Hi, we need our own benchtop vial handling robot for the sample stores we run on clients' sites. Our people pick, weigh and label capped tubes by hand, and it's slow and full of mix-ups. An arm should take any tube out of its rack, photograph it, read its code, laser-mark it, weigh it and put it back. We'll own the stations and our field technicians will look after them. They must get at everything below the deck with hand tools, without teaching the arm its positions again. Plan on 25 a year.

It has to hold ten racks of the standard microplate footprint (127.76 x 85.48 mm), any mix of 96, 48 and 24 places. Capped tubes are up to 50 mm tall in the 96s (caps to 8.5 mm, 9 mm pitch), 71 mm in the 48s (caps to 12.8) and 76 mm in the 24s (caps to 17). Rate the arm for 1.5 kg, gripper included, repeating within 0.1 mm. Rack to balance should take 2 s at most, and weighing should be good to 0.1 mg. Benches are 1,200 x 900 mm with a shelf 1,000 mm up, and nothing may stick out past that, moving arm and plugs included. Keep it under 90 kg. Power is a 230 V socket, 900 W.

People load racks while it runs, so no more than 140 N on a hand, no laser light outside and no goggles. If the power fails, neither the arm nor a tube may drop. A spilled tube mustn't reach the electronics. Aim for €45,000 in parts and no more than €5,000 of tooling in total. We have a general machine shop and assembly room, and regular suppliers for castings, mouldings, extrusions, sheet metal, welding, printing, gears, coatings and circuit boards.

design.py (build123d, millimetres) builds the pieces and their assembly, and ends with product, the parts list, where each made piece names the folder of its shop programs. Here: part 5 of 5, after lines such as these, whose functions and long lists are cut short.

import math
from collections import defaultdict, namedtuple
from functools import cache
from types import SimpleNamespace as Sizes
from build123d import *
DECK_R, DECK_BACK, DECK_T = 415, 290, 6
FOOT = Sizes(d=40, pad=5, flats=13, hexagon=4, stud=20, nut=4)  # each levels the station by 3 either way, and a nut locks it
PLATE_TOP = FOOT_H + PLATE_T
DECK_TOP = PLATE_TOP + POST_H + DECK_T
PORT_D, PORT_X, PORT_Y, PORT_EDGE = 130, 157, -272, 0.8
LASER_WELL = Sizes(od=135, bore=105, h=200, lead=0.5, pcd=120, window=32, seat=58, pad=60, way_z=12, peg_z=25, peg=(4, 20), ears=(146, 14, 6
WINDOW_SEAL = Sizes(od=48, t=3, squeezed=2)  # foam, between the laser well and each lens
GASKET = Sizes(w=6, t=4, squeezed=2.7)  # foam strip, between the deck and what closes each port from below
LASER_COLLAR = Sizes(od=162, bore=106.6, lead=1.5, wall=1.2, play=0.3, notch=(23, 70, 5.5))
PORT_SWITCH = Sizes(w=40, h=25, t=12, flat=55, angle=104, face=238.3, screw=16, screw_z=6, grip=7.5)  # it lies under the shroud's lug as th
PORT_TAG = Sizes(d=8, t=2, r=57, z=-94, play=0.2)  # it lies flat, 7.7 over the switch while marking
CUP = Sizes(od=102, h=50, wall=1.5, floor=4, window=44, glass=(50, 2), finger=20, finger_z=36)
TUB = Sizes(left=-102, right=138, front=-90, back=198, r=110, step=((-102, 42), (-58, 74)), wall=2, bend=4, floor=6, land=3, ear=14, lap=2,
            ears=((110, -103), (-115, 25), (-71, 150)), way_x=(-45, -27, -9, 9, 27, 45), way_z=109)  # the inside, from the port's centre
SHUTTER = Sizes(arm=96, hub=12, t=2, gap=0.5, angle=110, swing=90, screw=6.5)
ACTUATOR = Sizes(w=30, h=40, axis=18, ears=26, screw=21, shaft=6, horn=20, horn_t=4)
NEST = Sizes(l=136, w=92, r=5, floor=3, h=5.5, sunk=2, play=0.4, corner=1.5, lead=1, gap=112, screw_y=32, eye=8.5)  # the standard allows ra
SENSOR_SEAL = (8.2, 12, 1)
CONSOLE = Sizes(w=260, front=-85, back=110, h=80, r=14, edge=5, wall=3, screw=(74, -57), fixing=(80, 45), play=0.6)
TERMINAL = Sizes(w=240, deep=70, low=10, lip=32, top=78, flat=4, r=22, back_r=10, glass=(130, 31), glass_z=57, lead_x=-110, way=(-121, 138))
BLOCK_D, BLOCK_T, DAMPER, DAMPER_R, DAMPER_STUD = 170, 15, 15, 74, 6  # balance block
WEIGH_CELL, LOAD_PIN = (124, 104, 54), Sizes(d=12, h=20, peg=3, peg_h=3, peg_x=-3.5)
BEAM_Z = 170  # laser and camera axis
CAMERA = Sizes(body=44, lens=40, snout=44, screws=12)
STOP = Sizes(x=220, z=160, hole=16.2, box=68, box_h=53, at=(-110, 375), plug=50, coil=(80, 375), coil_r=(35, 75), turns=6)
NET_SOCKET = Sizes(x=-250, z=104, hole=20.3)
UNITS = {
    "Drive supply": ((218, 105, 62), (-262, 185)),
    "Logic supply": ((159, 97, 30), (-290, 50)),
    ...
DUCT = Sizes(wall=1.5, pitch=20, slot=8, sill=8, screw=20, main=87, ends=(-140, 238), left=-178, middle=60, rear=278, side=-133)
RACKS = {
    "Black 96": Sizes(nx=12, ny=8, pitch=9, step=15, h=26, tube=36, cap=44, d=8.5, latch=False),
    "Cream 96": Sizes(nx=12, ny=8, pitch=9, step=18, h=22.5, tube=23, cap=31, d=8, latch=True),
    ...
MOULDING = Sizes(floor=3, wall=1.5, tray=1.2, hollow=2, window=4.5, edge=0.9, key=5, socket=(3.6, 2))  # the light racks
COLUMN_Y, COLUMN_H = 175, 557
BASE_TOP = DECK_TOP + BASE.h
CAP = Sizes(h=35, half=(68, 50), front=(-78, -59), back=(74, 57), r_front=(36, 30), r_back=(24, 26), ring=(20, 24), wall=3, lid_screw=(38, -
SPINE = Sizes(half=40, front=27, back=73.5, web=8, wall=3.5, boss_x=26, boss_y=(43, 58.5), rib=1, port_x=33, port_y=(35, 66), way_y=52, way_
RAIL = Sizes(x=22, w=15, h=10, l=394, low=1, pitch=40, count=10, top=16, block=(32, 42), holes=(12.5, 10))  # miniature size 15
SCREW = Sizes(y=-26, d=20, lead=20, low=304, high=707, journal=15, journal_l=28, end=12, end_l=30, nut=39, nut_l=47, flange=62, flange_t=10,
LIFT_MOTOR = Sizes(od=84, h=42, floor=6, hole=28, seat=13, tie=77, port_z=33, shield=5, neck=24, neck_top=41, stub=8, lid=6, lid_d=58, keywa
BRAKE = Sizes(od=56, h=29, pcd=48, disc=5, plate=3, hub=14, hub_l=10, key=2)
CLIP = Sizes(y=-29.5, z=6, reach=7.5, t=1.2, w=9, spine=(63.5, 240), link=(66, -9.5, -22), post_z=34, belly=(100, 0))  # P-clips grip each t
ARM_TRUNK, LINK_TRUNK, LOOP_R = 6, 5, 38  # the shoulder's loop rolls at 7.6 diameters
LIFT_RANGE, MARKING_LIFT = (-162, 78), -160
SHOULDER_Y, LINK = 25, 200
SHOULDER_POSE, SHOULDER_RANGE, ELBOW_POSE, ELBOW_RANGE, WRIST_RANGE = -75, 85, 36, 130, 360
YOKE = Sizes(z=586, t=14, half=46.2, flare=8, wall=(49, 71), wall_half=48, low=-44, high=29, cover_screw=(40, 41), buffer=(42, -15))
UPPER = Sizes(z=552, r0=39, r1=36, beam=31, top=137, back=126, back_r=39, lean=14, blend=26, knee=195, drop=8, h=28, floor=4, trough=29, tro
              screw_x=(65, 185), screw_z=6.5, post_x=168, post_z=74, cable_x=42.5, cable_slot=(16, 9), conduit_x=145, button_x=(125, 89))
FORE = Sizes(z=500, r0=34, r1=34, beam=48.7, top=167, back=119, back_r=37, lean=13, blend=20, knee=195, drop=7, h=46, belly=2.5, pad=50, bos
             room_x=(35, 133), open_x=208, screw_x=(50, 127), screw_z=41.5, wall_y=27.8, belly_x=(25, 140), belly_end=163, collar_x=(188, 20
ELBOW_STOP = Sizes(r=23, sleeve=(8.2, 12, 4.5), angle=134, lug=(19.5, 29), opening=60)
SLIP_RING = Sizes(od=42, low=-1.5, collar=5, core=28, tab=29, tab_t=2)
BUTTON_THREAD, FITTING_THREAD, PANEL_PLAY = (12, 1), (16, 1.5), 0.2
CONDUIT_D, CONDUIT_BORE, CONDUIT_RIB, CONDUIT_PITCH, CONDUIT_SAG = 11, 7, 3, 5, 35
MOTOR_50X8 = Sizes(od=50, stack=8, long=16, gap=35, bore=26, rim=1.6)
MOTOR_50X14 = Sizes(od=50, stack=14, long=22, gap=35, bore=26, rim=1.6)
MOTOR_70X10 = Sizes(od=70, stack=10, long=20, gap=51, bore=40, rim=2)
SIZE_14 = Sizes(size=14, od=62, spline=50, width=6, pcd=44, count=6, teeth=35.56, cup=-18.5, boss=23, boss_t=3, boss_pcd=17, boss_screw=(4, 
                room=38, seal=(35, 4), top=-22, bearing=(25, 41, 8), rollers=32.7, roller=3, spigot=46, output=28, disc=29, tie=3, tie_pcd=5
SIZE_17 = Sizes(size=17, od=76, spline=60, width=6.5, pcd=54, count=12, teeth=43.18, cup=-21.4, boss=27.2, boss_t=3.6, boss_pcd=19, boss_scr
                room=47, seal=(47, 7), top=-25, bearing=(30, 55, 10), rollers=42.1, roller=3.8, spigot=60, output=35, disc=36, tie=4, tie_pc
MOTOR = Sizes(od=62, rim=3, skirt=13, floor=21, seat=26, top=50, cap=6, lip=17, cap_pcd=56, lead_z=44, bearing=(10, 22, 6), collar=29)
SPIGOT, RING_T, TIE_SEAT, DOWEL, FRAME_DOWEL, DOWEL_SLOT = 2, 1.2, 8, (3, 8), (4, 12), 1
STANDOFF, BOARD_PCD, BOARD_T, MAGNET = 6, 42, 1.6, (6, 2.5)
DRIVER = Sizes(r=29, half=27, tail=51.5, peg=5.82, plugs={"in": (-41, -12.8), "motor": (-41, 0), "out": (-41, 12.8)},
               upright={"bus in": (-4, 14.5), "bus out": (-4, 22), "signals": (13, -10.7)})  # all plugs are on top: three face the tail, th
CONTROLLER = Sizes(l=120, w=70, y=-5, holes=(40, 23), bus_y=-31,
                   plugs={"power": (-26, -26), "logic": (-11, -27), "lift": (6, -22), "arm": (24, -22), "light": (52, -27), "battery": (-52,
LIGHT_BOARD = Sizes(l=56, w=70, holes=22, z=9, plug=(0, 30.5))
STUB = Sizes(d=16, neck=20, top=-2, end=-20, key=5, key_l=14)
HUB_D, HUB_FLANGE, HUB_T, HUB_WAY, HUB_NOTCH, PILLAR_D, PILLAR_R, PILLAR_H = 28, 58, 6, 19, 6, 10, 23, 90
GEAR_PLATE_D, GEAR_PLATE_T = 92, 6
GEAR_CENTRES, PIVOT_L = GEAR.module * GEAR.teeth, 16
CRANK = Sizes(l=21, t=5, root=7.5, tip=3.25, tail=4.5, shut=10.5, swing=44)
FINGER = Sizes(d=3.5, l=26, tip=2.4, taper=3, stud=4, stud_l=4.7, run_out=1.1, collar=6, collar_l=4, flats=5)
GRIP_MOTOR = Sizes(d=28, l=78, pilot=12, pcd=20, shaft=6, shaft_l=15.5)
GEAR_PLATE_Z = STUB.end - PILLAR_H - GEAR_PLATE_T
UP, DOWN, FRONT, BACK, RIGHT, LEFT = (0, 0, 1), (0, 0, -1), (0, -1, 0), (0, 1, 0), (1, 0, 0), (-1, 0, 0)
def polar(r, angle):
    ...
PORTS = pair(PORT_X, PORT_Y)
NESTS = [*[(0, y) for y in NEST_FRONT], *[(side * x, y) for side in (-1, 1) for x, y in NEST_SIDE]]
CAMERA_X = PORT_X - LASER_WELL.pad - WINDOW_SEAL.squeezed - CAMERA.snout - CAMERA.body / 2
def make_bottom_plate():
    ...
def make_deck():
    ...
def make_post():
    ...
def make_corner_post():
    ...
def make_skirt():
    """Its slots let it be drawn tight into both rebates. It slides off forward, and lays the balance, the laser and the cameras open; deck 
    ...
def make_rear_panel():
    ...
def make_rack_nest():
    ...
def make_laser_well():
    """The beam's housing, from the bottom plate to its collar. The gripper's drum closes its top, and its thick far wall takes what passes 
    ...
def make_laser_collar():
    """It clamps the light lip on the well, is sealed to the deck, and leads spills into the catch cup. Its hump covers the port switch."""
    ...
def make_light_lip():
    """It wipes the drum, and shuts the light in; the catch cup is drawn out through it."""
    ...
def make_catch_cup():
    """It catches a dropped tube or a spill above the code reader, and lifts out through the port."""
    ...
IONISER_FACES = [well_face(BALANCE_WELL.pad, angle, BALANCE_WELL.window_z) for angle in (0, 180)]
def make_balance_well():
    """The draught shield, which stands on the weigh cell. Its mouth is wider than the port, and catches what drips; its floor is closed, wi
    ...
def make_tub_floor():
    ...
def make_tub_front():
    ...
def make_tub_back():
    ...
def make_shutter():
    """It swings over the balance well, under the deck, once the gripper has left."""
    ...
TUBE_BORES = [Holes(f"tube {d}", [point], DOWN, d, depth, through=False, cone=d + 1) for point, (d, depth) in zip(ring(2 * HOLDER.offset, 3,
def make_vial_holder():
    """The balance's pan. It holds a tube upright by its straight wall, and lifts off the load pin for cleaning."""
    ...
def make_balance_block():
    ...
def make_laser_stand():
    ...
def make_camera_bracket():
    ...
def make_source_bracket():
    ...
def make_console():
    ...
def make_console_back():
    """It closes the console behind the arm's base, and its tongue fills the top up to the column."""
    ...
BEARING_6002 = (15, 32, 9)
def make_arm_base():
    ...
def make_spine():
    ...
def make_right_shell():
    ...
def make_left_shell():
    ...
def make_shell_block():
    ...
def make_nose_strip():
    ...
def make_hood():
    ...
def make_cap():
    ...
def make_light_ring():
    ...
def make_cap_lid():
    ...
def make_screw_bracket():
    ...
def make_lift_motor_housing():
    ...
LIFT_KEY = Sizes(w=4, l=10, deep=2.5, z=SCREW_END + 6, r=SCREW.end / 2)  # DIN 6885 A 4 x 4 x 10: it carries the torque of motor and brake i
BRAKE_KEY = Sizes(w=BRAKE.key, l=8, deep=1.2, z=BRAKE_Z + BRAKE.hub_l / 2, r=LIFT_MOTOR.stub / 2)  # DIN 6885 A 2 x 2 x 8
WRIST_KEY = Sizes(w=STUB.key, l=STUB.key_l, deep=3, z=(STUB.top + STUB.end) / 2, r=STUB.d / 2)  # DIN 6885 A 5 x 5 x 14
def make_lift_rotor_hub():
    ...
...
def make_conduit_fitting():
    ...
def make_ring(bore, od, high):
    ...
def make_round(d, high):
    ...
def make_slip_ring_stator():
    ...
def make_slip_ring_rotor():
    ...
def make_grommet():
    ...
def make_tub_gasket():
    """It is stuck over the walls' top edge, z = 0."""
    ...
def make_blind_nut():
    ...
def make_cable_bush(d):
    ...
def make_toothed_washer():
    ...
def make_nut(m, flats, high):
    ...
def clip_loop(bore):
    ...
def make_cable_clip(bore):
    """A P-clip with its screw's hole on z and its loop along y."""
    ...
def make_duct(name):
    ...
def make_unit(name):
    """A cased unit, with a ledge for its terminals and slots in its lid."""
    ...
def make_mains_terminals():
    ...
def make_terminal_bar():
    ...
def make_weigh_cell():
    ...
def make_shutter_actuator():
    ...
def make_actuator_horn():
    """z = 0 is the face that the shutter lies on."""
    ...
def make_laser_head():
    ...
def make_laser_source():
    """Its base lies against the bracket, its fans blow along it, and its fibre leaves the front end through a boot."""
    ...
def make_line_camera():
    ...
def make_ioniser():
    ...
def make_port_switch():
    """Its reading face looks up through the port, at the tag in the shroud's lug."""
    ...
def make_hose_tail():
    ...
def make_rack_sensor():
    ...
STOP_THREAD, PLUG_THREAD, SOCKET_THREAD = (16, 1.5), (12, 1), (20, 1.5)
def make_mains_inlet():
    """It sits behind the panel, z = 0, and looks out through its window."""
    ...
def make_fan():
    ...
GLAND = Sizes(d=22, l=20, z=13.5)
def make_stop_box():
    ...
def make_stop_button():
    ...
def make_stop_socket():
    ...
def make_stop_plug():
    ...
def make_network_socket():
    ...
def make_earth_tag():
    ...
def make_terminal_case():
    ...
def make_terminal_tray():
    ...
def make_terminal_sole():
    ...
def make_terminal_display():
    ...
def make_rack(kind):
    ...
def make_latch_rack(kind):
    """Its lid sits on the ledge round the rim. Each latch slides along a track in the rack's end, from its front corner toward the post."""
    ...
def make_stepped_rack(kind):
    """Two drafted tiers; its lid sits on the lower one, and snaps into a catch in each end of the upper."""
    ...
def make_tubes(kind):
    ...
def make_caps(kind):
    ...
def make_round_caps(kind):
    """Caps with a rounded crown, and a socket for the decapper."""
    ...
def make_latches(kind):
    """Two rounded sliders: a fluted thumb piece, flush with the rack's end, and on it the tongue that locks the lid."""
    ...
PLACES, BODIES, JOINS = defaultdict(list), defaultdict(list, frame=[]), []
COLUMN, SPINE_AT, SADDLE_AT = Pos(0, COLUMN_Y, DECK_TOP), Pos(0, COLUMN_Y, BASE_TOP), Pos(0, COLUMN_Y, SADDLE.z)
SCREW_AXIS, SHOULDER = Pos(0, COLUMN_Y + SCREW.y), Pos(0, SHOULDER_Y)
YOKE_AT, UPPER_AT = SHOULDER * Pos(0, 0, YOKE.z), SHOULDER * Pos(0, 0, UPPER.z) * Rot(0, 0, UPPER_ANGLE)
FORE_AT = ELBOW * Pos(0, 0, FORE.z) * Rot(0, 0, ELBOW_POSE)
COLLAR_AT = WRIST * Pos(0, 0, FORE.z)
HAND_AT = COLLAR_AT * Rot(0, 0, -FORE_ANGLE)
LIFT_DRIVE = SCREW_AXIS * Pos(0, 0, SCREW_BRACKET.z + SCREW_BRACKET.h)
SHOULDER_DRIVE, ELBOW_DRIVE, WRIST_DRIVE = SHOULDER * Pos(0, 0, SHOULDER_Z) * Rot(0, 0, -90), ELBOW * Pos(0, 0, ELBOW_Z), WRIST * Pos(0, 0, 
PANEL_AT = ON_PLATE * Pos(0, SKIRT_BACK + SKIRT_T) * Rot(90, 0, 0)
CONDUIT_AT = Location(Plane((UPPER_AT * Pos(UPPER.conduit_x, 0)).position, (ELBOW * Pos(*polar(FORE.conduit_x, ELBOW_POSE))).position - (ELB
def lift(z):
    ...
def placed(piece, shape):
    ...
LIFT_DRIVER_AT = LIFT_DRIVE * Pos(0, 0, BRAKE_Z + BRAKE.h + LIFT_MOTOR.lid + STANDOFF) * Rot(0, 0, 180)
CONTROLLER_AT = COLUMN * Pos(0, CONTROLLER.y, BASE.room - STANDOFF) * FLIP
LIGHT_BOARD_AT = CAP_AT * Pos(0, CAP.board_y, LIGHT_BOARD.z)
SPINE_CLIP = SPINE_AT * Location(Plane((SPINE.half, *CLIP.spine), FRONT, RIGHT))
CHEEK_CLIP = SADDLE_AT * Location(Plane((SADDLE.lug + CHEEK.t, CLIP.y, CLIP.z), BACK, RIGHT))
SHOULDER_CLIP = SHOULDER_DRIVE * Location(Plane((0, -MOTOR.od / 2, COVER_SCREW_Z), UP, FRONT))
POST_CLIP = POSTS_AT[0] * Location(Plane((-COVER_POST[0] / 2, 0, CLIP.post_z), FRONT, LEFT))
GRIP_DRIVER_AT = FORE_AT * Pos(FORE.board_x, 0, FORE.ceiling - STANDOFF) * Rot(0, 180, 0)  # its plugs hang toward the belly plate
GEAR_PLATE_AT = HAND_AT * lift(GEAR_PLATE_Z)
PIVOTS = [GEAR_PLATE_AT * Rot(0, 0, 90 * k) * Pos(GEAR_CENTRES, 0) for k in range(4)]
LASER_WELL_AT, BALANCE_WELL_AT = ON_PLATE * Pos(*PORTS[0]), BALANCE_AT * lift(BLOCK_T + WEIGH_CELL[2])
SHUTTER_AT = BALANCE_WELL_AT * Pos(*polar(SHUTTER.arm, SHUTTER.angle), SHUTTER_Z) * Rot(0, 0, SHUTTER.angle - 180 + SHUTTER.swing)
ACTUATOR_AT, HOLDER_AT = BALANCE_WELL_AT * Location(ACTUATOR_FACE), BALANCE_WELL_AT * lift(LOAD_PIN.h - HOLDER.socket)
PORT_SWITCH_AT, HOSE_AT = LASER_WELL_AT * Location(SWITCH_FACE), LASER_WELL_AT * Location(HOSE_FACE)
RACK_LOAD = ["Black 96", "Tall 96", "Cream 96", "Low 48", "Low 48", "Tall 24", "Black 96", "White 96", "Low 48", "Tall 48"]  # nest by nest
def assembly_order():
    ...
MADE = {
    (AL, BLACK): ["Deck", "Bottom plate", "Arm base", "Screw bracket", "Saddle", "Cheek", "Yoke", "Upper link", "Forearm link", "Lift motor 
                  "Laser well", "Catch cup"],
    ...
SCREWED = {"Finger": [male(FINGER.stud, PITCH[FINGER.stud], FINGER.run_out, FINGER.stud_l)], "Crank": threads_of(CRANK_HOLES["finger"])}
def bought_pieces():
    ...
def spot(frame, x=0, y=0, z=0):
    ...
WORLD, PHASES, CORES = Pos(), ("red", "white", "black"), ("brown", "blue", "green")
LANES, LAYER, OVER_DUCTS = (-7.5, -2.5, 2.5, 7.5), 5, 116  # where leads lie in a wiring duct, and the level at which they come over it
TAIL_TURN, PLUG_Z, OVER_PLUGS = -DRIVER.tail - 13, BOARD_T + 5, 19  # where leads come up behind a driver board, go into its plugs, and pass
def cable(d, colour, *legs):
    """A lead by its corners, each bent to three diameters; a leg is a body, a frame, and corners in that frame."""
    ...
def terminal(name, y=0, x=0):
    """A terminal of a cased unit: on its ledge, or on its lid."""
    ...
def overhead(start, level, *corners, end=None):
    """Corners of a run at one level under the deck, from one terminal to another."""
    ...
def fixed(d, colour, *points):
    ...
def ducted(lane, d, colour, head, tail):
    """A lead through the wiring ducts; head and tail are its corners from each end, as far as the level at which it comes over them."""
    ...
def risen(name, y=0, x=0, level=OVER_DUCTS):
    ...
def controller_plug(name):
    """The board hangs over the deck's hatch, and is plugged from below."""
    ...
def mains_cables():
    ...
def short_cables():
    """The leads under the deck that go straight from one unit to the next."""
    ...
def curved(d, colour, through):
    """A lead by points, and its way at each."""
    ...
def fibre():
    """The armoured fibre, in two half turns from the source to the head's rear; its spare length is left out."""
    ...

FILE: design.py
def stop_lead():
    """The stop station's lead of 2.5 m, which takes it to the operator's hand at the front; it lies coiled, as delivered."""
    (x, y), (inner, outer), count, d = STOP.coil, STOP.coil_r, 4 * STOP.turns, 5
    through = [(spot(PANEL_AT, STOP.x, STOP.z, -STOP.plug), BACK), ((x + 90, y + 45, 60), (-0.9, 0.1, -0.42))]
    for k in range(count + 1):
        u, v = polar(inner + (outer - inner) * k / count, 135 + 90 * k)
        through.append(((x + u, y + v, d / 2 + 2 * d * (k == 0)), (*polar(1, 225 + 90 * k), 0)))
    through.append(((STOP.at[0] + STOP.box / 2 + GLAND.l, STOP.at[1], GLAND.z), LEFT))
    return curved(d, "orange", through)


def camera_lead(aside):
    return [(CAMERA_X + aside, y, BEAM_Z) for y in (PORT_Y + CAMERA.body / 2, aside - 185)]


def reader_lead(aside):
    """From the code reader, through the laser well's bush."""
    y, z = 3 * aside - 165, PLATE_TOP + LASER_WELL.way_z
    return [(PORT_X + aside, PORT_Y + UNITS["Code reader"][0][1] / 2, z), (PORT_X + aside, y, z), *overhead((110, y, z), OVER_DUCTS)]


def tub_lead(way, start=None):
    """From the weigh cell, or from under a part on the draught shield, out through one of the tub's grommets."""
    x, z = PORTS[1][0] + TUB.way_x[way], PLATE_TOP + TUB.way_z
    cell = [(x, PORT_Y + y, PLATE_TOP + TUB.floor + DAMPER + BLOCK_T + 20) for y in (WEIGH_CELL[1] / 2, WEIGH_CELL[1])]
    inside = overhead(start, z, (x, start[1] + 75)) if start else [cell[0], *overhead(cell[1], z)]
    return [*inside, (x, PORT_Y + TUB.back + 30, z), (DUCT.left, 0, z)]


def sensor_lead(x, y):
    """It goes round the laser head and the balance's tub."""
    corners = [(x, 50)] if x > PORT_X and y < 0 else [(x, -45)] if x < 0 and y < -100 else []
    return overhead((x, y, DECK_TOP - DECK_T - 20), 201, *corners)


def ducted_cables():
    relay, module, logic, switch, laser, high = "Safety relay", "Input module", "Logic supply", "Network switch", "Laser controller", 140
    over_laser, round_tub = 155, (-260, -45)
    near, far = (spot(BALANCE_WELL_AT * Location(face), 0, -20, 14) for face in IONISER_FACES)
    stop, net, port = spot(PANEL_AT, STOP.x, STOP.z, 15), spot(PANEL_AT, NET_SOCKET.x, NET_SOCKET.z, 22), [spot(PORT_SWITCH_AT, x, 0, PORT_SWITCH.t / 2) for x in (-PORT_SWITCH.w / 2, -70)]
    display = spot(COLUMN, TERMINAL.lead_x, CONSOLE.front, CONSOLE.fixing[1])
    fed = [risen(relay, -40, 20, high), risen(module, -20, -22), risen("Computer", 45), overhead(terminal("Balance supply", 0, -20), 130, round_tub), camera_lead(-10), reader_lead(3)]
    served = [[net, (net[0], 150, net[2])], overhead(controller_plug("network"), 177), risen("Computer", -30), risen(laser, -42, level=over_laser), camera_lead(10), reader_lead(-2.5)]
    leads = [
        *[(4, "black", risen(logic, 16 - 9 * k), end) for k, end in enumerate(fed)],
        (5, "red", risen(relay, -10, 25, high), risen("Shunt regulator")),
        (4, "black", overhead(terminal("Balance supply", 0, 20), 125, round_tub), tub_lead(3)),
        (4, "black", risen(module, 10, 22), overhead(terminal("Fume filter"), 132, (terminal("Fume filter")[0], -42), (266, -42), (266, 45))),
        *[(4, "black", risen(module, -38, x), tub_lead(way, start)) for x, way, start in ((-8, 5, near), (-16, 0, far), (-24, 1, spot(ACTUATOR_AT, 0, -ACTUATOR.h / 2, ACTUATOR.axis)))],
        (5, "orange", [stop, (stop[0], 200, stop[2])], risen(relay, 15, -15, high)),
        (4, "orange", risen(relay, -10, 5, high), risen(laser, -24, level=over_laser)),
        (4, "orange", [port[0], *overhead(port[1], 185, (port[1][0], 40))], risen(laser, -33, level=over_laser)),
        *[(5, "purple", risen(switch, 20 - 8 * k), end) for k, end in enumerate(served)],
        (4, "purple", risen("Computer", 0), risen(module, -20, 10)),
        (4, "grey", tub_lead(4), risen("Computer", -15)),
        (4, "grey", tub_lead(2), [display, (display[0], display[1] + 14, display[2]), *overhead((*TERMINAL.way, display[2]), 165, (-135, 110))]),
        *[(4, "black", sensor_lead(*p), risen(module, -2 + 4 * (k % 2), 4.5 * k - 19)) for k, p in enumerate(NESTS)]]
    return [ducted(lane, *lead) for lane, lead in enumerate(leads)]


def into(name, aside=0):
    """The last corners of a lead that goes into one of the plugs on a driver board's tail; the plug's housing is left out."""
    x, y = DRIVER.plugs[name]
    return [(TAIL_TURN, y + aside, PLUG_Z), (x, y + aside, PLUG_Z)]


def onto(name, aside=0):
    """The same, for one of its upright plugs."""
    x, y = DRIVER.upright[name]
    return [(x + aside, y, OVER_PLUGS), (x + aside, y, BOARD_T)]


def bus_tail(body, board, name):
    """A trunk's eight thin cores, from the end of its jacket to their own plug."""
    y = DRIVER.plugs[name][1]
    return cable(2, "grey", (body, board, (-DRIVER.tail, y, PLUG_Z), (TAIL_TURN, y, PLUG_Z), (TAIL_TURN, y, OVER_PLUGS), *onto("bus " + name)))


def in_clip(place, d, *along):
    """Points of a trunk where it runs through a clip."""
    x, z = clip_loop(d)
    return [spot(place, x, y, z) for y in along]


def from_controller(name, x, y):
    """From a plug of the controller board up into the spine."""
    px, py, pz = controller_plug(name)
    return [(px, py, pz), (px, py, DECK_TOP), (x, COLUMN_Y + SPINE.way_y + y, DECK_TOP)]


def column_cables():
    side, (arm_z, lift_z) = COLUMN_Y + sum(SPINE.boss_y) / 2, (BASE_TOP + z for z in SPINE.side_z)
    light, loop_x, over = spot(LIGHT_BOARD_AT, *LIGHT_BOARD.plug, BOARD_T + 3), 62, YOKE.z + YOKE.high + 4
    bottom, entry = BASE_TOP + 10 - LIFT_RANGE[0] / 2, spot(LIFT_DRIVER_AT, *into("in")[0])  # the rolling loop sinks by half the lift
    held, carried = in_clip(SPINE_CLIP, ARM_TRUNK, -10, 0)[0], in_clip(CHEEK_CLIP, ARM_TRUNK, 0)[0]
    r = (held[1] - carried[1]) / 2
    loop = [(held[0], carried[1] + r + y, bottom + r + z) for y, z in (polar(r / math.cos(math.pi / 8), a) for a in (-22.5, -67.5, -112.5, -157.5))]
    shoulder = SHOULDER_DRIVE * lift(CAP_TOP + STANDOFF)
    return [
        *[fixed(1.5, colour, *from_controller("light", x, -5), (x, COLUMN_Y + SPINE.way_y - 5, light[2]), (x, *light[1:])) for colour, x in (("red", 0.8), ("black", -0.8))],
        *[cable(2, "grey", ("frame", CONTROLLER_AT, (x, y, BOARD_T), (x, y + 2, 26), (x, CONTROLLER.bus_y - 2, 26), (x, CONTROLLER.bus_y, BOARD_T))) for x, y in (CONTROLLER.plugs["lift"], CONTROLLER.plugs["arm"])],
        cable(6.5, "black", ("frame", WORLD, *from_controller("lift", -3.3, 3), (-3.3, side + 3, lift_z), (loop_x, side - 2, lift_z), (*entry[:2], lift_z - 5)), ("frame", LIFT_DRIVER_AT, *into("in"))),
        bus_tail("frame", LIFT_DRIVER_AT, "in"),
        *[cable(2.2, colour, ("frame", LIFT_DRIVE, (MOTOR_70X10.od / 2 - 4, y, LIFT_MOTOR.seat + 15), (MOTOR_70X10.od / 2 - 4, y, LIFT_MOTOR.port_z), (-TAIL_TURN, y, LIFT_MOTOR.port_z)), ("frame", LIFT_DRIVER_AT, *into("motor", -y)))
          for colour, y in zip(PHASES, (-2.3, 0, 2.3))],
        *[cable(1.5, colour, ("frame", LIFT_DRIVER_AT, *[(*polar(r, 2 * x - 70), z) for r, z in ((BRAKE.od / 2, -21), (38, -21), (38, OVER_PLUGS))], *onto("signals", x))) for colour, x in (("red", 1), ("black", -1))],
        cable(ARM_TRUNK, "black", ("frame", WORLD, *from_controller("arm", 3.5, 3), (3.5, side + 2, arm_z), (loop_x, side - 1, arm_z), (loop_x, held[1], arm_z - 30), held, *loop[:2]),
              ("carriage", WORLD, *loop[2:], (*carried[:2], carried[2] - 40), (*carried[:2], over), (CHEEK_X, side - 100, over), (CHEEK_X, SHOULDER_Y - TAIL_TURN, over)),
              ("carriage", shoulder, (TAIL_TURN, DRIVER.plugs["out"][1], -45), *into("out")))]


def conduit_path():
    span, drop = math.dist((UPPER.conduit_x - LINK, 0), polar(FORE.conduit_x, ELBOW_POSE)), UPPER.z - FORE.z
    points = [(0, -1.5), (0.01 * span, -0.7 * drop), (0.17 * span, -drop - 0.65 * CONDUIT_SAG), (0.5 * span, -drop - CONDUIT_SAG), (0.85 * span, -drop - 0.6 * CONDUIT_SAG), (span, -drop - 1.5)]
    return Edge.make_spline([spot(CONDUIT_AT, x, 0, z) for x, z in points], tangents=[DOWN, (CONDUIT_AT.x_axis.direction * 0.25 + Vector(UP)).normalized()])


def along_conduit(count, radius=0):
    """Points of the conduit that hangs under the elbow; with a radius, of the rib that winds round it, a quarter turn apart."""
    path, across, through = conduit_path(), CONDUIT_AT.y_axis.direction, []
    for k in range(count + 1):
        way = path % (k / count)
        out, round_ = (across.rotate(Axis((0, 0, 0), way), 90 * n) * radius for n in (k, k + 1))
        through.append(["upper arm" if k / count < 0.6 else "forearm", [round(v, 2) for v in path @ (k / count) + out],
                        [round(v, 3) for v in (way * CONDUIT_PITCH / math.tau + round_).normalized()]])
    return through


def shoulder_loop():
    """From the clip on the motor's cap, the trunk lies round the shoulder drive in a U that rolls by half of the arm's swing."""
    top, r = COVER_SCREW_Z + CLIP.reach, UPPER.cable_x + 0.5
    arm, lead = 360 + SHOULDER_POSE, math.degrees(3.1 * LINK_TRUNK / r)
    bend = arm + lead + (SHOULDER_RANGE - SHOULDER_POSE) / 2
    turning = [(bend + math.degrees(u / r), top - LOOP_R + v) for u, v in (polar(LOOP_R, a) for a in range(90, -91, -30))]
    return [(*polar(r, a), z) for a, z in ((bend - 64, top), (bend - 32, top), *turning, (bend - 34, top - 2 * LOOP_R), (bend - 68, top - 2 * LOOP_R))]


def arm_cables():
    drives = (("carriage", SHOULDER_DRIVE, SIZE_17), ("upper arm", ELBOW_DRIVE, SIZE_14), ("forearm", WRIST_DRIVE, SIZE_14))
    shoulder, elbow, wrist = boards = [frame * lift(CAP_TOP + STANDOFF) for _, frame, _ in drives]
    motor_leads = [cable(1.8, colour, (body, frame, (3 - s.motor.od / 2, y, MOTOR.seat + (s.motor.stack + s.motor.long) / 2 - 1), (3 - s.motor.od / 2, y, MOTOR.lead_z + 1), (TAIL_TURN, y, MOTOR.lead_z)), (body, board, *into("motor", 1.5 * y)))
                   for (body, frame, s), board in zip(drives, boards) for colour, y in zip(PHASES, (-1.8, 0, 1.8))]
    loop, floor, plug_y, fore_x = shoulder_loop(), clip_loop(LINK_TRUNK)[1], DRIVER.plugs["out"][1], FORE.cable_x
    aside = in_clip(LINK_CLIP, LINK_TRUNK, 18)[0]
    down = cable(LINK_TRUNK, "black", ("upper arm", elbow, *into("out")[::-1], (TAIL_TURN, plug_y, -18)), ("upper arm", WORLD, *in_clip(POST_CLIP, LINK_TRUNK, 12, -12)), ("upper arm", UPPER_AT, (UPPER.conduit_x, 0, 16), (UPPER.conduit_x, 0, 0)))
    up = cable(LINK_TRUNK, "black", ("forearm", FORE_AT, (FORE.conduit_x, 0, 0), (FORE.conduit_x, 0, 24.5), (70, 0, 24.5), *in_clip(BELLY_CLIP, LINK_TRUNK, -12), (fore_x + 4, 0, FORE.belly + floor), (fore_x + 4, 0, 62)),
               ("forearm", wrist, (TAIL_TURN, -plug_y, -35), *into("in")))
    return [
        *motor_leads, *[bus_tail(body, board, name) for (body, _, _), board in zip(drives, boards) for name in ("in", "out")], bus_tail("forearm", GRIP_DRIVER_AT, "in"),
        cable(LINK_TRUNK, "black", ("carriage", shoulder, *into("in")[::-1], (TAIL_TURN, -UPPER.cable_x - 0.5, -1.5)), ("carriage", WORLD, *in_clip(SHOULDER_CLIP, LINK_TRUNK, 12, -10)), ("carriage", SHOULDER_DRIVE, *loop),
              ("upper arm", UPPER_AT, (UPPER.cable_x, 0, SHOULDER_Z + loop[-1][2] - UPPER.z), (UPPER.cable_x, 0, UPPER.floor + floor), aside, (LINK + TAIL_TURN, *aside[1:])), ("upper arm", elbow, *into("in"))),
        *[cable(1.5, colour, ("upper arm", UPPER_AT, (x, 2 * y, 14), (x, 2 * y, 23), (LINK + TAIL_TURN - 4, lane + y, 25 + 3 * lane)), ("upper arm", elbow, (TAIL_TURN - 4, lane + y, OVER_PLUGS), *onto("signals", lane + y)))
          for x, lane in zip(UPPER.button_x, (2, -2)) for colour, y in (("white", 1), ("black", -1))],
        {**down, "through": [*down["through"], *along_conduit(6)[1:-1], *up["through"]]},
        {"d": CONDUIT_D - CONDUIT_RIB, "finish": "black rubber", "through": along_conduit(6)},
        {"d": CONDUIT_RIB, "finish": "black rubber", "through": along_conduit(4 * round(conduit_path().length / CONDUIT_PITCH), (CONDUIT_D - CONDUIT_RIB) / 2)},
        cable(4, "black", ("forearm", wrist, *into("out")[::-1], (TAIL_TURN, plug_y, -35)), ("forearm", FORE_AT, (fore_x - 4, 0, 62), (fore_x - 4, 0, FORE.ceiling - STANDOFF - PLUG_Z)), ("forearm", GRIP_DRIVER_AT, (-DRIVER.tail - 9, -plug_y, PLUG_Z), into("in")[1])),
        *[cable(2.5, "grey", ("forearm", GRIP_DRIVER_AT, *corners), ("forearm", COLLAR_AT, (-SLIP_RING.od, y, 8), (-SLIP_RING.od / 2, y / 3, 8))) for corners, y in ((into("motor")[::-1], 14), (onto("signals")[::-1], -14))],
        cable(3, "grey", ("hand", HAND_AT, (-HUB_WAY, 0, SLIP_RING.low), (-HUB_WAY, 0, STUB.end - 12), (0.5 - GRIP_MOTOR.d / 2, 0, STUB.end - 24)))]


def cables():
    return [*mains_cables(), *short_cables(), fibre(), stop_lead(), *ducted_cables(), *column_cables(), *arm_cables()]


def reach(x, y, side=1):
    elbow = side * 2 * math.degrees(math.acos(math.hypot(x, y - SHOULDER_Y) / (2 * LINK)))
    shoulder = math.degrees(math.atan2(x, SHOULDER_Y - y)) - elbow / 2
    return {"shoulder": round(shoulder - SHOULDER_POSE, 2), "elbow": round(elbow - ELBOW_POSE, 2), "wrist": round(SHOULDER_POSE + ELBOW_POSE - shoulder - elbow, 2)}


def grip_at(r):
    """The gripper's angle that sets the fingers on that radius."""
    return round(math.degrees(math.acos((GEAR_CENTRES ** 2 + CRANK.l ** 2 - r ** 2) / (2 * GEAR_CENTRES * CRANK.l))) - CRANK.shut, 2)


def show():
    rack, (x, y), marking = RACKS[RACK_LOAD[-1]], NESTS[-1], reach(*PORTS[0])
    tips, hold, bore = FORE.z + GEAR_PLATE_Z - PIVOT_L - FINGER.l, 6, TUBE_BORES[1]
    u, v, mouth = spot(HOLDER_AT, *bore.points[0])
    pick, weigh, pan = DECK_TOP - NEST.sunk + NEST.floor + rack.cap - hold - tips, mouth - bore.depth + rack.cap - MOULDING.floor - hold - tips, reach(u, v)
    fetch, between = reach(x - rack.pitch / 2, y - rack.pitch / 2), grip_at(rack.pitch / math.sqrt(2))
    u, v = polar(CRANK.l, CRANK_ANGLE - between)
    fetch["wrist"] = round(fetch["wrist"] + 46 - math.degrees(math.atan2(v, GEAR_CENTRES + u)), 2)  # the fingers go down between the neighbouring caps
    moves = [({**fetch, "grip": between}, 1.3), ({"lift": pick}, 0.2), ({"grip": grip_at((rack.d + FINGER.d) / 2)}, 0.2), ({"lift": LIFT_RANGE[1]}, 0.3),
             (marking, 0.7), ({"lift": MARKING_LIFT}, 0.5), ({"wrist": marking["wrist"] + 360}, 0.7), ({"lift": LIFT_RANGE[1]}, 0.5),
             (pan, 0.8), ({"lift": weigh}, 0.4), ({"grip": 35}, 0.2), ({"lift": 0}, 0.3), ({"shoulder": 0, "elbow": 0, "wrist": 0, "grip": 0, "shutter": -SHUTTER.swing}, 0.6), ({"shutter": 0}, 0.5)]
    return [{"move": move, "seconds": seconds} for move, seconds in moves]


def hinge(name, on, moves, frame, span=None):
    return {"name": name, "type": "hinge", "on": on, "moves": moves, "at": spot(frame), "axis": UP, **({"range": span} if span else {})}


if __name__ == "__main__":
    order = assembly_order()
    assembly = Compound(children=[
        *placed("Laser well", make_laser_well()),  # Laser well
        *placed("Catch cup", make_catch_cup()),  # Catch cup
        *placed("Laser collar", make_laser_collar()),  # Laser collar
        *placed("Light lip", make_light_lip()),  # Light lip
        *placed("Tub floor", make_tub_floor()),  # Tub floor
        *placed("Tub front", make_tub_front()),  # Tub front
        *placed("Tub back", make_tub_back()),  # Tub back
        *placed("Balance well", make_balance_well()),  # Balance well
        *placed("Shutter", make_shutter()),  # Shutter
        *placed("Vial holder", make_vial_holder()),  # Vial holder
        *placed("Bottom plate", make_bottom_plate()),  # Bottom plate
        *placed("Post", make_post()),  # Post
        *placed("Corner post", make_corner_post()),  # Corner post
        *placed("Balance block", make_balance_block()),  # Balance block
        *placed("Laser stand", make_laser_stand()),  # Laser stand
        *placed("Source bracket", make_source_bracket()),  # Source bracket
        *placed("Camera bracket", make_camera_bracket()),  # Camera bracket
        *placed("Skirt", make_skirt()),  # Skirt
        *placed("Deck", make_deck()),  # Deck
        *placed("Spine", make_spine()),  # Spine
        *placed("Saddle", make_saddle()),  # Saddle
        *placed("Cheek", make_cheek()),  # Cheek
        *placed("Screw bracket", make_screw_bracket()),  # Screw bracket
        *placed("Lift motor housing", make_lift_motor_housing()),  # Lift motor housing
        *placed("Lift rotor hub", make_lift_rotor_hub()),  # Lift rotor hub
        *placed("Brake shield", make_brake_shield()),  # Brake shield
        *placed("Brake lid", make_brake_lid()),  # Brake lid
        *placed("Driver board", make_driver_board()),  # Driver board
        *placed("Arm base", make_arm_base()),  # Arm base
        *placed("Controller board", make_controller_board()),  # Controller board
        *placed("Nose strip", make_nose_strip()),  # Nose strip
        *placed("Right shell", make_right_shell()),  # Right shell
        *placed("Left shell", make_left_shell()),  # Left shell
        *placed("Shell block", make_shell_block()),  # Shell block
        *placed("Hood", make_hood()),  # Hood
        *placed("Yoke", make_yoke()),  # Yoke
        *placed("Shoulder output shaft", make_output_shaft(SHOULDER_OUTPUT)),  # Shoulder output shaft
        *placed("Clamp disc 17", make_clamp_disc(SIZE_17)),  # Clamp disc 17
        *placed("Gear housing 17", make_gear_housing(SIZE_17)),  # Gear housing 17
        *placed("Washer ring 17", make_washer_ring(SIZE_17)),  # Washer ring 17
        *placed("Rotor shaft 17", make_rotor_shaft(SIZE_17)),  # Rotor shaft 17
        *placed("Motor housing 17", make_motor_housing(SIZE_17)),  # Motor housing 17
        *placed("Motor cap", make_motor_cap()),  # Motor cap
        *placed("Shoulder cover", make_shoulder_cover()),  # Shoulder cover
        *placed("Cap", make_cap()),  # Cap
        *placed("Light board", make_light_board()),  # Light board
        *placed("Light ring", make_light_ring()),  # Light ring
        *placed("Cap lid", make_cap_lid()),  # Cap lid
        *placed("Upper link", make_upper_link()),  # Upper link
        *placed("Cover post", make_cover_post()),  # Cover post
        *placed("Elbow output shaft", make_output_shaft(ELBOW_OUTPUT)),  # Elbow output shaft
        *placed("Clamp disc 14", make_clamp_disc(SIZE_14)),  # Clamp disc 14
        *placed("Gear housing 14", make_gear_housing(SIZE_14)),  # Gear housing 14
        *placed("Washer ring 14", make_washer_ring(SIZE_14)),  # Washer ring 14
        *placed("Rotor shaft 14", make_rotor_shaft(SIZE_14)),  # Rotor shaft 14
        *placed("Motor housing 14", make_motor_housing(SIZE_14)),  # Motor housing 14
        *placed("Upper arm cover", make_upper_arm_cover()),  # Upper arm cover
        *placed("Elbow lid", make_tower_lid(UPPER)),  # Elbow lid
        *placed("Forearm link", make_forearm_link()),  # Forearm link
        *placed("Wrist shaft", make_wrist_shaft()),  # Wrist shaft
        *placed("Forearm cover", make_forearm_cover()),  # Forearm cover
        *placed("Wrist lid", make_tower_lid(FORE)),  # Wrist lid
        *placed("Belly plate", make_belly_plate()),  # Belly plate
        *placed("Collar", make_collar()),  # Collar
        *placed("Shroud", make_shroud()),  # Shroud
        *placed("Gripper hub", make_gripper_hub()),  # Gripper hub
        *placed("Pillar", make_pillar()),  # Pillar
        *placed("Gear plate", make_gear_plate()),  # Gear plate
        *placed("Sun gear", make_sun_gear()),  # Sun gear
        *placed("Crank", make_crank()),  # Crank
        *placed("Finger", make_finger()),  # Finger

        *placed("Finger gear", make_finger_gear()),  # Finger gear
        *placed("Drum", make_drum()),  # Drum
        *placed("Rear panel", make_rear_panel()),  # Rear panel
        *placed("Console", make_console()),  # Console
        *placed("Console back", make_console_back()),  # Console back
        *placed("Rack nest", make_rack_nest()),  # Rack nest
        *placed("Insert", make_insert()),  # Insert
        *placed("Port switch", make_port_switch()),  # Port switch
        *placed("Port tag", make_round(PORT_TAG.d, PORT_TAG.t)),  # Port tag
        *placed("Window seal", make_ring(LASER_WELL.window, WINDOW_SEAL.od, WINDOW_SEAL.t)),  # Window seal
        *placed("Collar gasket", make_ring(LASER_COLLAR.od - 2 * GASKET.w, LASER_COLLAR.od, GASKET.t)),  # Collar gasket
        *placed("Tub gasket", make_tub_gasket()),  # Tub gasket
        *placed("Cup glass", make_round(*CUP.glass)),  # Cup glass
        *placed("Hose tail", make_hose_tail()),  # Hose tail
        *placed("Shutter actuator", make_shutter_actuator()),  # Shutter actuator
        *placed("Actuator horn", make_actuator_horn()),  # Actuator horn
        *placed("Ioniser", make_ioniser()),  # Ioniser
        *placed("Foot", make_foot()),  # Foot
        *placed("Nut M8", make_nut(8, FOOT.flats, FOOT.nut)),  # Nut M8
        *placed("Wiring duct 280", make_duct("Wiring duct 280")),  # Wiring duct 280
        *placed("Wiring duct 200", make_duct("Wiring duct 200")),  # Wiring duct 200
        *placed("Wiring duct 120", make_duct("Wiring duct 120")),  # Wiring duct 120
        *placed("Mains duct 420", make_duct("Mains duct 420")),  # Mains duct 420
        *placed("Mains duct 120", make_duct("Mains duct 120")),  # Mains duct 120
        *placed("Drive supply", make_unit("Drive supply")),  # Drive supply
        *placed("Logic supply", make_unit("Logic supply")),  # Logic supply
        *placed("Balance supply", make_unit("Balance supply")),  # Balance supply
        *placed("Encoder battery", make_unit("Encoder battery")),  # Encoder battery
        *placed("Computer", make_unit("Computer")),  # Computer
        *placed("Network switch", make_unit("Network switch")),  # Network switch
        *placed("Safety relay", make_unit("Safety relay")),  # Safety relay
        *placed("Shunt regulator", make_unit("Shunt regulator")),  # Shunt regulator
        *placed("Input module", make_unit("Input module")),  # Input module
        *placed("Laser controller", make_unit("Laser controller")),  # Laser controller
        *placed("Fume filter", make_unit("Fume filter")),  # Fume filter
        *placed("Code reader", make_unit("Code reader")),  # Code reader
        *placed("Mains terminals", make_mains_terminals()),  # Mains terminals
        *placed("Terminal bar", make_terminal_bar()),  # Terminal bar
        *placed("Toothed washer", make_toothed_washer()),  # Toothed washer
        *placed("Earth tag", make_earth_tag()),  # Earth tag
        *placed("Damper", make_damper()),  # Damper
        *placed("Weigh cell", make_weigh_cell()),  # Weigh cell
        *placed("Laser head", make_laser_head()),  # Laser head
        *placed("Laser source", make_laser_source()),  # Laser source
        *placed("Line camera", make_line_camera()),  # Line camera
        *placed("Nut M4", make_nut(4, 7, 3.2)),  # Nut M4
        *placed("Cable bush 11", make_cable_bush(11)),  # Cable bush 11
        *placed("Cable bush 14", make_cable_bush(14)),  # Cable bush 14
        *placed("Grommet", make_grommet()),  # Grommet
        *placed("Blind nut", make_blind_nut()),  # Blind nut
        *placed("Sensor seal", make_ring(*SENSOR_SEAL)),  # Sensor seal
        *placed("Rack sensor", make_rack_sensor()),  # Rack sensor
        *placed("Rail", make_rail()),  # Rail
        *placed("Rail block", make_rail_block()),  # Rail block
        *placed("Cable clip", make_cable_clip(ARM_TRUNK)),  # Cable clip
        *placed("Link clip", make_cable_clip(LINK_TRUNK)),  # Link clip
        *placed("Buffer", make_buffer()),  # Buffer
        *placed("Lift buffer", make_lift_buffer()),  # Lift buffer
        *placed("Ball screw", make_ball_screw()),  # Ball screw
        *placed("Ball nut", make_ball_nut()),  # Ball nut
        *placed("Bearing 7002 inner ring", make_inner_ring(*BEARING_6002, 20.4)),  # Bearing 7002 inner ring
        *placed("Bearing 7002 outer ring", make_outer_ring(*BEARING_6002, 20.4)),  # Bearing 7002 outer ring
        *placed("Lock nut", make_lock_nut()),  # Lock nut
        *placed("Bearing 6002 inner ring", make_inner_ring(*BEARING_6002, 20.4)),  # Bearing 6002 inner ring
        *placed("Bearing 6002 outer ring", make_outer_ring(*BEARING_6002, 20.4)),  # Bearing 6002 outer ring
        *placed("Circlip", make_circlip()),  # Circlip
        *placed("Motor 70x10 stator", make_stator(MOTOR_70X10)),  # Motor 70x10 stator
        *placed("Motor 70x10 windings", make_windings(MOTOR_70X10)),  # Motor 70x10 windings
        *placed("Motor 70x10 rotor", make_rotor(MOTOR_70X10)),  # Motor 70x10 rotor
        *placed("Key 2x2x8", make_key(BRAKE_KEY)),  # Key 2x2x8
        *placed("Key 4x4x10", make_key(LIFT_KEY)),  # Key 4x4x10
        *placed("Encoder magnet", make_magnet()),  # Encoder magnet
        *placed("Cable bush 7", make_cable_bush(7)),  # Cable bush 7
        *placed("Brake disc", make_brake_disc()),  # Brake disc
        *placed("Brake armature", make_brake_armature()),  # Brake armature
        *placed("Brake body", make_brake_body()),  # Brake body
        *placed("Standoff", make_standoff()),  # Standoff
        *placed("Cable bush 20", make_cable_bush(20)),  # Cable bush 20
        *placed("Seal 17", make_seal(SIZE_17)),  # Seal 17
        *placed("Dowel", make_dowel(*DOWEL)),  # Dowel
        *placed("Dowel 4x12", make_dowel(*FRAME_DOWEL)),  # Dowel 4x12
        *placed("Dowel 4x20", make_dowel(*LASER_WELL.peg)),  # Dowel 4x20
        *placed("Stop sleeve", make_ring(*ELBOW_STOP.sleeve)),  # Stop sleeve
        *placed("Roller bearing 30 inner ring", make_roller_ring(SIZE_17, -1)),  # Roller bearing 30 inner ring
        *placed("Roller bearing 30 outer ring", make_roller_ring(SIZE_17, 1)),  # Roller bearing 30 outer ring
        *placed("Reducer 17-50 flexspline", make_flexspline(SIZE_17)),  # Reducer 17-50 flexspline
        *placed("Reducer 17-50 circular spline", make_circular_spline(SIZE_17)),  # Reducer 17-50 circular spline
        *placed("Motor 50x14 rotor", make_rotor(MOTOR_50X14)),  # Motor 50x14 rotor
        *placed("Bearing 6900 inner ring", make_inner_ring(*MOTOR.bearing, 13.8)),  # Bearing 6900 inner ring
        *placed("Bearing 6900 outer ring", make_outer_ring(*MOTOR.bearing, 13.8)),  # Bearing 6900 outer ring
        *placed("Motor 50x14 stator", make_stator(MOTOR_50X14)),  # Motor 50x14 stator
        *placed("Motor 50x14 windings", make_windings(MOTOR_50X14)),  # Motor 50x14 windings
        *placed("Reducer 17-50 wave generator", make_wave_generator(SIZE_17)),  # Reducer 17-50 wave generator
        *placed("Washer M4", make_washer(4)),  # Washer M4
        *placed("Washer M6", make_washer(6)),  # Washer M6
        *placed("Seal 14", make_seal(SIZE_14)),  # Seal 14
        *placed("Roller bearing 25 inner ring", make_roller_ring(SIZE_14, -1)),  # Roller bearing 25 inner ring
        *placed("Roller bearing 25 outer ring", make_roller_ring(SIZE_14, 1)),  # Roller bearing 25 outer ring
        *placed("Reducer 14-50 flexspline", make_flexspline(SIZE_14)),  # Reducer 14-50 flexspline
        *placed("Reducer 14-50 circular spline", make_circular_spline(SIZE_14)),  # Reducer 14-50 circular spline
        *placed("Motor 50x8 rotor", make_rotor(MOTOR_50X8)),  # Motor 50x8 rotor
        *placed("Motor 50x8 stator", make_stator(MOTOR_50X8)),  # Motor 50x8 stator
        *placed("Motor 50x8 windings", make_windings(MOTOR_50X8)),  # Motor 50x8 windings
        *placed("Reducer 14-50 wave generator", make_wave_generator(SIZE_14)),  # Reducer 14-50 wave generator
        *placed("Washer M3", make_washer(3)),  # Washer M3
        *placed("Conduit fitting", make_conduit_fitting()),  # Conduit fitting
        *placed("Panel nut M12", make_nut(BUTTON_THREAD[0], 15, 3)),  # Panel nut M12
        *placed("Panel nut M16", make_nut(FITTING_THREAD[0], 19, 3)),  # Panel nut M16
        *placed("Teach button", make_teach_button()),  # Teach button
        *placed("Release button", make_release_button()),  # Release button
        *placed("Key 5x5x14", make_key(WRIST_KEY)),  # Key 5x5x14
        *placed("Slip ring stator", make_slip_ring_stator()),  # Slip ring stator
        *placed("Slip ring rotor", make_slip_ring_rotor()),  # Slip ring rotor
        *placed("Reducer 14-30 flexspline", make_flexspline(SIZE_14)),  # Reducer 14-30 flexspline
        *placed("Reducer 14-30 circular spline", make_circular_spline(SIZE_14)),  # Reducer 14-30 circular spline
        *placed("Reducer 14-30 wave generator", make_wave_generator(SIZE_14)),  # Reducer 14-30 wave generator
        *placed("Grip motor", make_grip_motor()),  # Grip motor
        *placed("Grip motor shaft", make_grip_motor_shaft()),  # Grip motor shaft
        *placed("Shoulder screw", make_shoulder_screw()),  # Shoulder screw
        *placed("Mains inlet", make_mains_inlet()),  # Mains inlet
        *placed("Nut M3", make_nut(3, 5.5, 2.4)),  # Nut M3
        *placed("Fan", make_fan()),  # Fan
        *placed("Stop button", make_stop_button()),  # Stop button
        *placed("Stop box", make_stop_box()),  # Stop box
        *placed("Stop socket", make_stop_socket()),  # Stop socket
        *placed("Stop plug", make_stop_plug()),  # Stop plug
        *placed("Network socket", make_network_socket()),  # Network socket
        *placed("Network socket nut", make_nut(SOCKET_THREAD[0], 26, 5)),  # Network socket nut
        *placed("Black 96 rack", make_rack("Black 96")),  # Black 96 rack
        *placed("Black 96 tubes", make_tubes("Black 96")),  # Black 96 tubes
        *placed("Black 96 caps", make_caps("Black 96")),  # Black 96 caps
        *placed("Tall 96 rack", make_latch_rack("Tall 96")),  # Tall 96 rack
        *placed("Tall 96 tubes", make_tubes("Tall 96")),  # Tall 96 tubes
        *placed("Tall 96 caps", make_round_caps("Tall 96")),  # Tall 96 caps
        *placed("Tall 96 latches", make_latches("Tall 96")),  # Tall 96 latches
        *placed("Cream 96 rack", make_latch_rack("Cream 96")),  # Cream 96 rack
        *placed("Cream 96 tubes", make_tubes("Cream 96")),  # Cream 96 tubes
        *placed("Cream 96 caps", make_round_caps("Cream 96")),  # Cream 96 caps
        *placed("Cream 96 latches", make_latches("Cream 96")),  # Cream 96 latches
        *placed("Low 48 rack", make_rack("Low 48")),  # Low 48 rack
        *placed("Low 48 tubes", make_tubes("Low 48")),  # Low 48 tubes
        *placed("Low 48 caps", make_caps("Low 48")),  # Low 48 caps
        *placed("Tall 24 rack", make_rack("Tall 24")),  # Tall 24 rack
        *placed("Tall 24 tubes", make_tubes("Tall 24")),  # Tall 24 tubes
        *placed("Tall 24 caps", make_caps("Tall 24")),  # Tall 24 caps
        *placed("White 96 rack", make_stepped_rack("White 96")),  # White 96 rack
        *placed("White 96 tubes", make_tubes("White 96")),  # White 96 tubes
        *placed("White 96 caps", make_round_caps("White 96")),  # White 96 caps
        *placed("Tall 48 rack", make_rack("Tall 48")),  # Tall 48 rack
        *placed("Tall 48 tubes", make_tubes("Tall 48")),  # Tall 48 tubes
        *placed("Tall 48 caps", make_caps("Tall 48")),  # Tall 48 caps
        *placed("Terminal case", make_terminal_case()),  # Terminal case
        *placed("Terminal tray", make_terminal_tray()),  # Terminal tray
        *placed("Terminal sole", make_terminal_sole()),  # Terminal sole
        *placed("Terminal display", make_terminal_display()),  # Terminal display
        *placed("Button screw M3x10", make_button_screw(3, 10)),  # Button screw M3x10
        *placed("Button screw M3x6", make_button_screw(3, 6)),  # Button screw M3x6
        *placed("Button screw M3x8", make_button_screw(3, 8)),  # Button screw M3x8
        *placed("Button screw M4x10", make_button_screw(4, 10)),  # Button screw M4x10
        *placed("Button screw M4x16", make_button_screw(4, 16)),  # Button screw M4x16
        *placed("Button screw M4x25", make_button_screw(4, 25)),  # Button screw M4x25
        *placed("Button screw M4x35", make_button_screw(4, 35)),  # Button screw M4x35
        *placed("Button screw M4x8", make_button_screw(4, 8)),  # Button screw M4x8
        *placed("Cap screw M3x10", make_cap_screw(3, 10)),  # Cap screw M3x10
        *placed("Cap screw M3x12", make_cap_screw(3, 12)),  # Cap screw M3x12
        *placed("Cap screw M3x14", make_cap_screw(3, 14)),  # Cap screw M3x14
        *placed("Cap screw M3x16", make_cap_screw(3, 16)),  # Cap screw M3x16
        *placed("Cap screw M3x20", make_cap_screw(3, 20)),  # Cap screw M3x20
        *placed("Cap screw M3x40", make_cap_screw(3, 40)),  # Cap screw M3x40
        *placed("Cap screw M3x45", make_cap_screw(3, 45)),  # Cap screw M3x45
        *placed("Cap screw M3x5", make_cap_screw(3, 5)),  # Cap screw M3x5
        *placed("Cap screw M3x55", make_cap_screw(3, 55)),  # Cap screw M3x55
        *placed("Cap screw M3x6", make_cap_screw(3, 6)),  # Cap screw M3x6
        *placed("Cap screw M3x8", make_cap_screw(3, 8)),  # Cap screw M3x8
        *placed("Cap screw M4x10", make_cap_screw(4, 10)),  # Cap screw M4x10
        *placed("Cap screw M4x14", make_cap_screw(4, 14)),  # Cap screw M4x14
        *placed("Cap screw M4x16", make_cap_screw(4, 16)),  # Cap screw M4x16
        *placed("Cap screw M4x20", make_cap_screw(4, 20)),  # Cap screw M4x20
        *placed("Cap screw M4x25", make_cap_screw(4, 25)),  # Cap screw M4x25
        *placed("Cap screw M4x50", make_cap_screw(4, 50)),  # Cap screw M4x50
        *placed("Cap screw M4x6", make_cap_screw(4, 6)),  # Cap screw M4x6
        *placed("Cap screw M4x8", make_cap_screw(4, 8)),  # Cap screw M4x8
        *placed("Cap screw M5x16", make_cap_screw(5, 16)),  # Cap screw M5x16
        *placed("Cap screw M5x20", make_cap_screw(5, 20)),  # Cap screw M5x20
        *placed("Cap screw M5x30", make_cap_screw(5, 30)),  # Cap screw M5x30
        *placed("Cap screw M5x8", make_cap_screw(5, 8)),  # Cap screw M5x8
        *placed("Cap screw M6x12", make_cap_screw(6, 12)),  # Cap screw M6x12
        *placed("Cap screw M6x16", make_cap_screw(6, 16)),  # Cap screw M6x16
        *placed("Cap screw M6x20", make_cap_screw(6, 20)),  # Cap screw M6x20
        *placed("Cap screw M6x25", make_cap_screw(6, 25)),  # Cap screw M6x25
        *placed("Countersunk screw M3x10", make_countersunk_screw(3, 10)),  # Countersunk screw M3x10
        *placed("Countersunk screw M4x12", make_countersunk_screw(4, 12)),  # Countersunk screw M4x12
        *placed("Countersunk screw M6x20", make_countersunk_screw(6, 20)),  # Countersunk screw M6x20
        *placed("Countersunk screw M6x25", make_countersunk_screw(6, 25)),  # Countersunk screw M6x25
        *placed("Set screw M3x4", make_set_screw(3, 4)),  # Set screw M3x4
        *placed("Set screw M3x10", make_set_screw(3, 10)),  # Set screw M3x10
        *placed("Set screw M4x5", make_set_screw(4, 5)),  # Set screw M4x5
        *placed("Set screw M4x6", make_set_screw(4, 6)),  # Set screw M4x6
    ])
    product = {
        "name": "Benchtop vial handling robot",
        "yearly": 25,
        "pieces": {**{name: {"folder": name.lower().replace(" ", "_"), "material": material, "finish": finish, **({"threads": SCREWED[name]} if name in SCREWED else {})}
                      for (material, finish), names in MADE.items() for name in names}, **bought_pieces()},
        "bodies": BODIES,
        # The fingers, the shoulder screws and every screw in the column and the arm are set with thread-locking compound, which has no join of its own
        "joins": JOINS,
        "joints": [
            {"name": "lift", "type": "slide", "on": "frame", "moves": "carriage", "at": spot(SADDLE_AT, RAIL.x, SPINE.front - RAIL.h), "axis": UP, "range": LIFT_RANGE,
             "after": reach(*PORTS[1])},  # nothing locks the lift: the controller keeps its lowest part for the ports
            hinge("shoulder", "carriage", "upper arm", SHOULDER_DRIVE * lift(SIZE_17.top - 5), [-SHOULDER_RANGE - SHOULDER_POSE, SHOULDER_RANGE - SHOULDER_POSE]),
            hinge("elbow", "upper arm", "forearm", ELBOW_DRIVE * lift(SIZE_14.top - 4), [-ELBOW_RANGE - ELBOW_POSE, ELBOW_RANGE - ELBOW_POSE]),
            hinge("wrist", "forearm", "hand", WRIST_DRIVE * lift(SIZE_14.top - 4), [-WRIST_RANGE, WRIST_RANGE]),
            hinge("grip", "hand", "sun", GEAR_PLATE_AT * lift(GEAR_PLATE_T), [0, CRANK.swing]),
            *[hinge(f"finger {k + 1}", "hand", f"finger {k + 1}", pivot * lift(-PIVOT_L / 2), [-CRANK.swing, 0]) for k, pivot in enumerate(PIVOTS)],
            hinge("shutter", "frame", "shutter", SHUTTER_AT * lift(-ACTUATOR.h / 2), [-SHUTTER.swing, 0]),
            hinge("lift rotor", "frame", "lift rotor", SCREW_AXIS * lift(SCREW.high + BEARING_6002[2])),
            *[hinge(f"{joint} rotor", on, f"{joint} rotor", frame * lift(MOTOR.floor)) for joint, on, frame in (("shoulder", "carriage", SHOULDER_DRIVE), ("elbow", "upper arm", ELBOW_DRIVE), ("wrist", "forearm", WRIST_DRIVE))]],
        "couples": [
            {"follows": "lift rotor", "drive": "lift", "ratio": -360 / SCREW.lead, "between": ["Ball screw-1", "Ball nut-1"], "unit": True},
            *[{"follows": f"{joint} rotor", "drive": joint, "ratio": -ratio, "between": [f"Reducer {size}-{ratio} wave generator-1", f"Reducer {size}-{ratio} flexspline-1"], "unit": True}
              for joint, size, ratio in (("shoulder", 17, 50), ("elbow", 14, 50), ("wrist", 14, 30))],
            *[{"follows": f"finger {k}", "drive": "grip", "ratio": -1, "between": [f"Finger gear-{k}", "Sun gear-1"]} for k in range(1, 5)]],
        # Motor torque x ratio x efficiency (screw 0.9, strain wave 0.75), and no more than the reducer bears
        "drives": [
            {"joint": "lift", "by": ["Motor 70x10 stator-1", "Motor 70x10 rotor-1"], "rated": 210, "peak": 590, "speed": 1000, "brake": True},
            {"joint": "shoulder", "by": ["Motor 50x14 stator-1", "Motor 50x14 rotor-1"], "rated": 15.7, "peak": 34, "speed": 180},
            {"joint": "elbow", "by": ["Motor 50x8 stator-1", "Motor 50x8 rotor-1"], "rated": 5.4, "peak": 18, "speed": 180},
            {"joint": "wrist", "by": ["Motor 50x8 stator-2", "Motor 50x8 rotor-2"], "rated": 4, "peak": 9, "speed": 1000},
            {"joint": "grip", "by": ["Grip motor-1", "Grip motor shaft-1"], "rated": 1, "peak": 1.7, "speed": 360, "brake": True},
            {"joint": "shutter", "by": ["Shutter actuator-1", "Actuator horn-1"], "rated": 0.15, "peak": 0.3, "speed": 180}],
        "tools": [{"on": "Gripper hub-1", "at": spot(HAND_AT, z=STUB.end), "payload_kg": 1.5}],
        # Rails:  mains, 100-240 V 10 A, from the fused inlet to both supplies and the laser controller; earth to the bottom plate, deck, skirt and rear panel, a stud each
        #         48 V 12.5 A, 31 A for 5 s, from the drive supply through the safety relay's contactors and the controller board to the bridges of all five driver boards; the controller limits the drives to 9 A together, and the shunt regulator takes what braking feeds back
        #         24 V 6.5 A, from the logic supply to the safety relay, computer, switch, input module, camera, code reader, balance supply, filter and fan, and through the controller board to the drivers' logic
        #         run line, 24 V 1 A, through the safety relay's two safety contacts, the controller board's fuse and the trunks to every driver board: it starts the brakes' converters, and lets the bridges' pulses pass
        #         24 V 0.5 A on each driver board, from the 48 V by a converter of its own, for the brake
        #         24 V 5 A, from the laser controller to the laser source, whose fibre goes to the head
        #         12 V 1.25 A, from the balance supply to the weigh cell, and on through its lead to the terminal
        #         3.6 V, from the encoder battery through the controller board to each driver board's turn counter
        # A trunk has two cores and two contacts for each pole of the 48 V (17 A), and eight thin cores on a plug of another kind: 24 V, ground, battery, run line, release button, release line and CAN
        # Lift motor (14 A rms at its peak force, on two contacts a phase; 15 A from the rail but for the limit) and brake (24 V 0.2 A): driver board 1, by the lift trunk, fused 15 A; its encoder chips read the hub's magnet
        # Shoulder motor (9 A rms at its peak): driver board 2, by the arm trunk, fused 12 A; elbow and wrist motors (7 A): boards 3 and 4, further along that trunk; together 11 A from the rail but for the limit
        # Grip motor (1 A), its Hall sensors and its brake, which keeps the tube held without power: driver board 5, through the slip ring; teach button: an input of board 3
        # Trunks are laid with their plugs on, and the split bushes, fittings and conduit close round them; a motor's cores pass their bush with contacts crimped on, which then latch into the plug
        # Stop button: both channels to the safety relay, which opens the 48 V, the run line and the laser's interlock, and tells the input module; the 24 V stays, and with it the encoders
        # Without the run line their converters stop and the brakes close, and gates on each driver board block the pulses and short the motor, whatever the processor or the 48 V rail does
        # Release button: once the stop is pressed, it puts 24 V on the lift's brake alone, without a processor; the lift's motor is shorted then, and the arm sinks at about 30 mm/s. The run line locks it out
        # Port switch: the laser's second interlock, which shuts its safety shutter; only the tag in the shroud closes it, and it is sure to be open while the light lip still lies 10 up the drum
        # Encoders: absolute over one motor turn, and a battery-backed counter beside each keeps the turns while the station is off
        # Over the deck the controller limits the lift's current to 100 N beyond the arm's weight and the shoulder's torque to 17 N m in every pose, and stops on a following error
        # Rack sensors, ionisers, shutter actuator and fan: input module; light board: controller board; weigh cell: terminal and computer; camera, code reader and controller: network switch
        "cables": cables(),
        "bends": [["Light lip-1", "Drum-1"]],
        "order": order,
        "beside": ["Stop box-1", "Stop button-1"],
        "show": show(),
        "spec": {"grams": 70000, "size": [2 * DECK_R, None, BASE_TOP + COLUMN_H + CAP.h], "volts": 230, "watts": 900},
    }
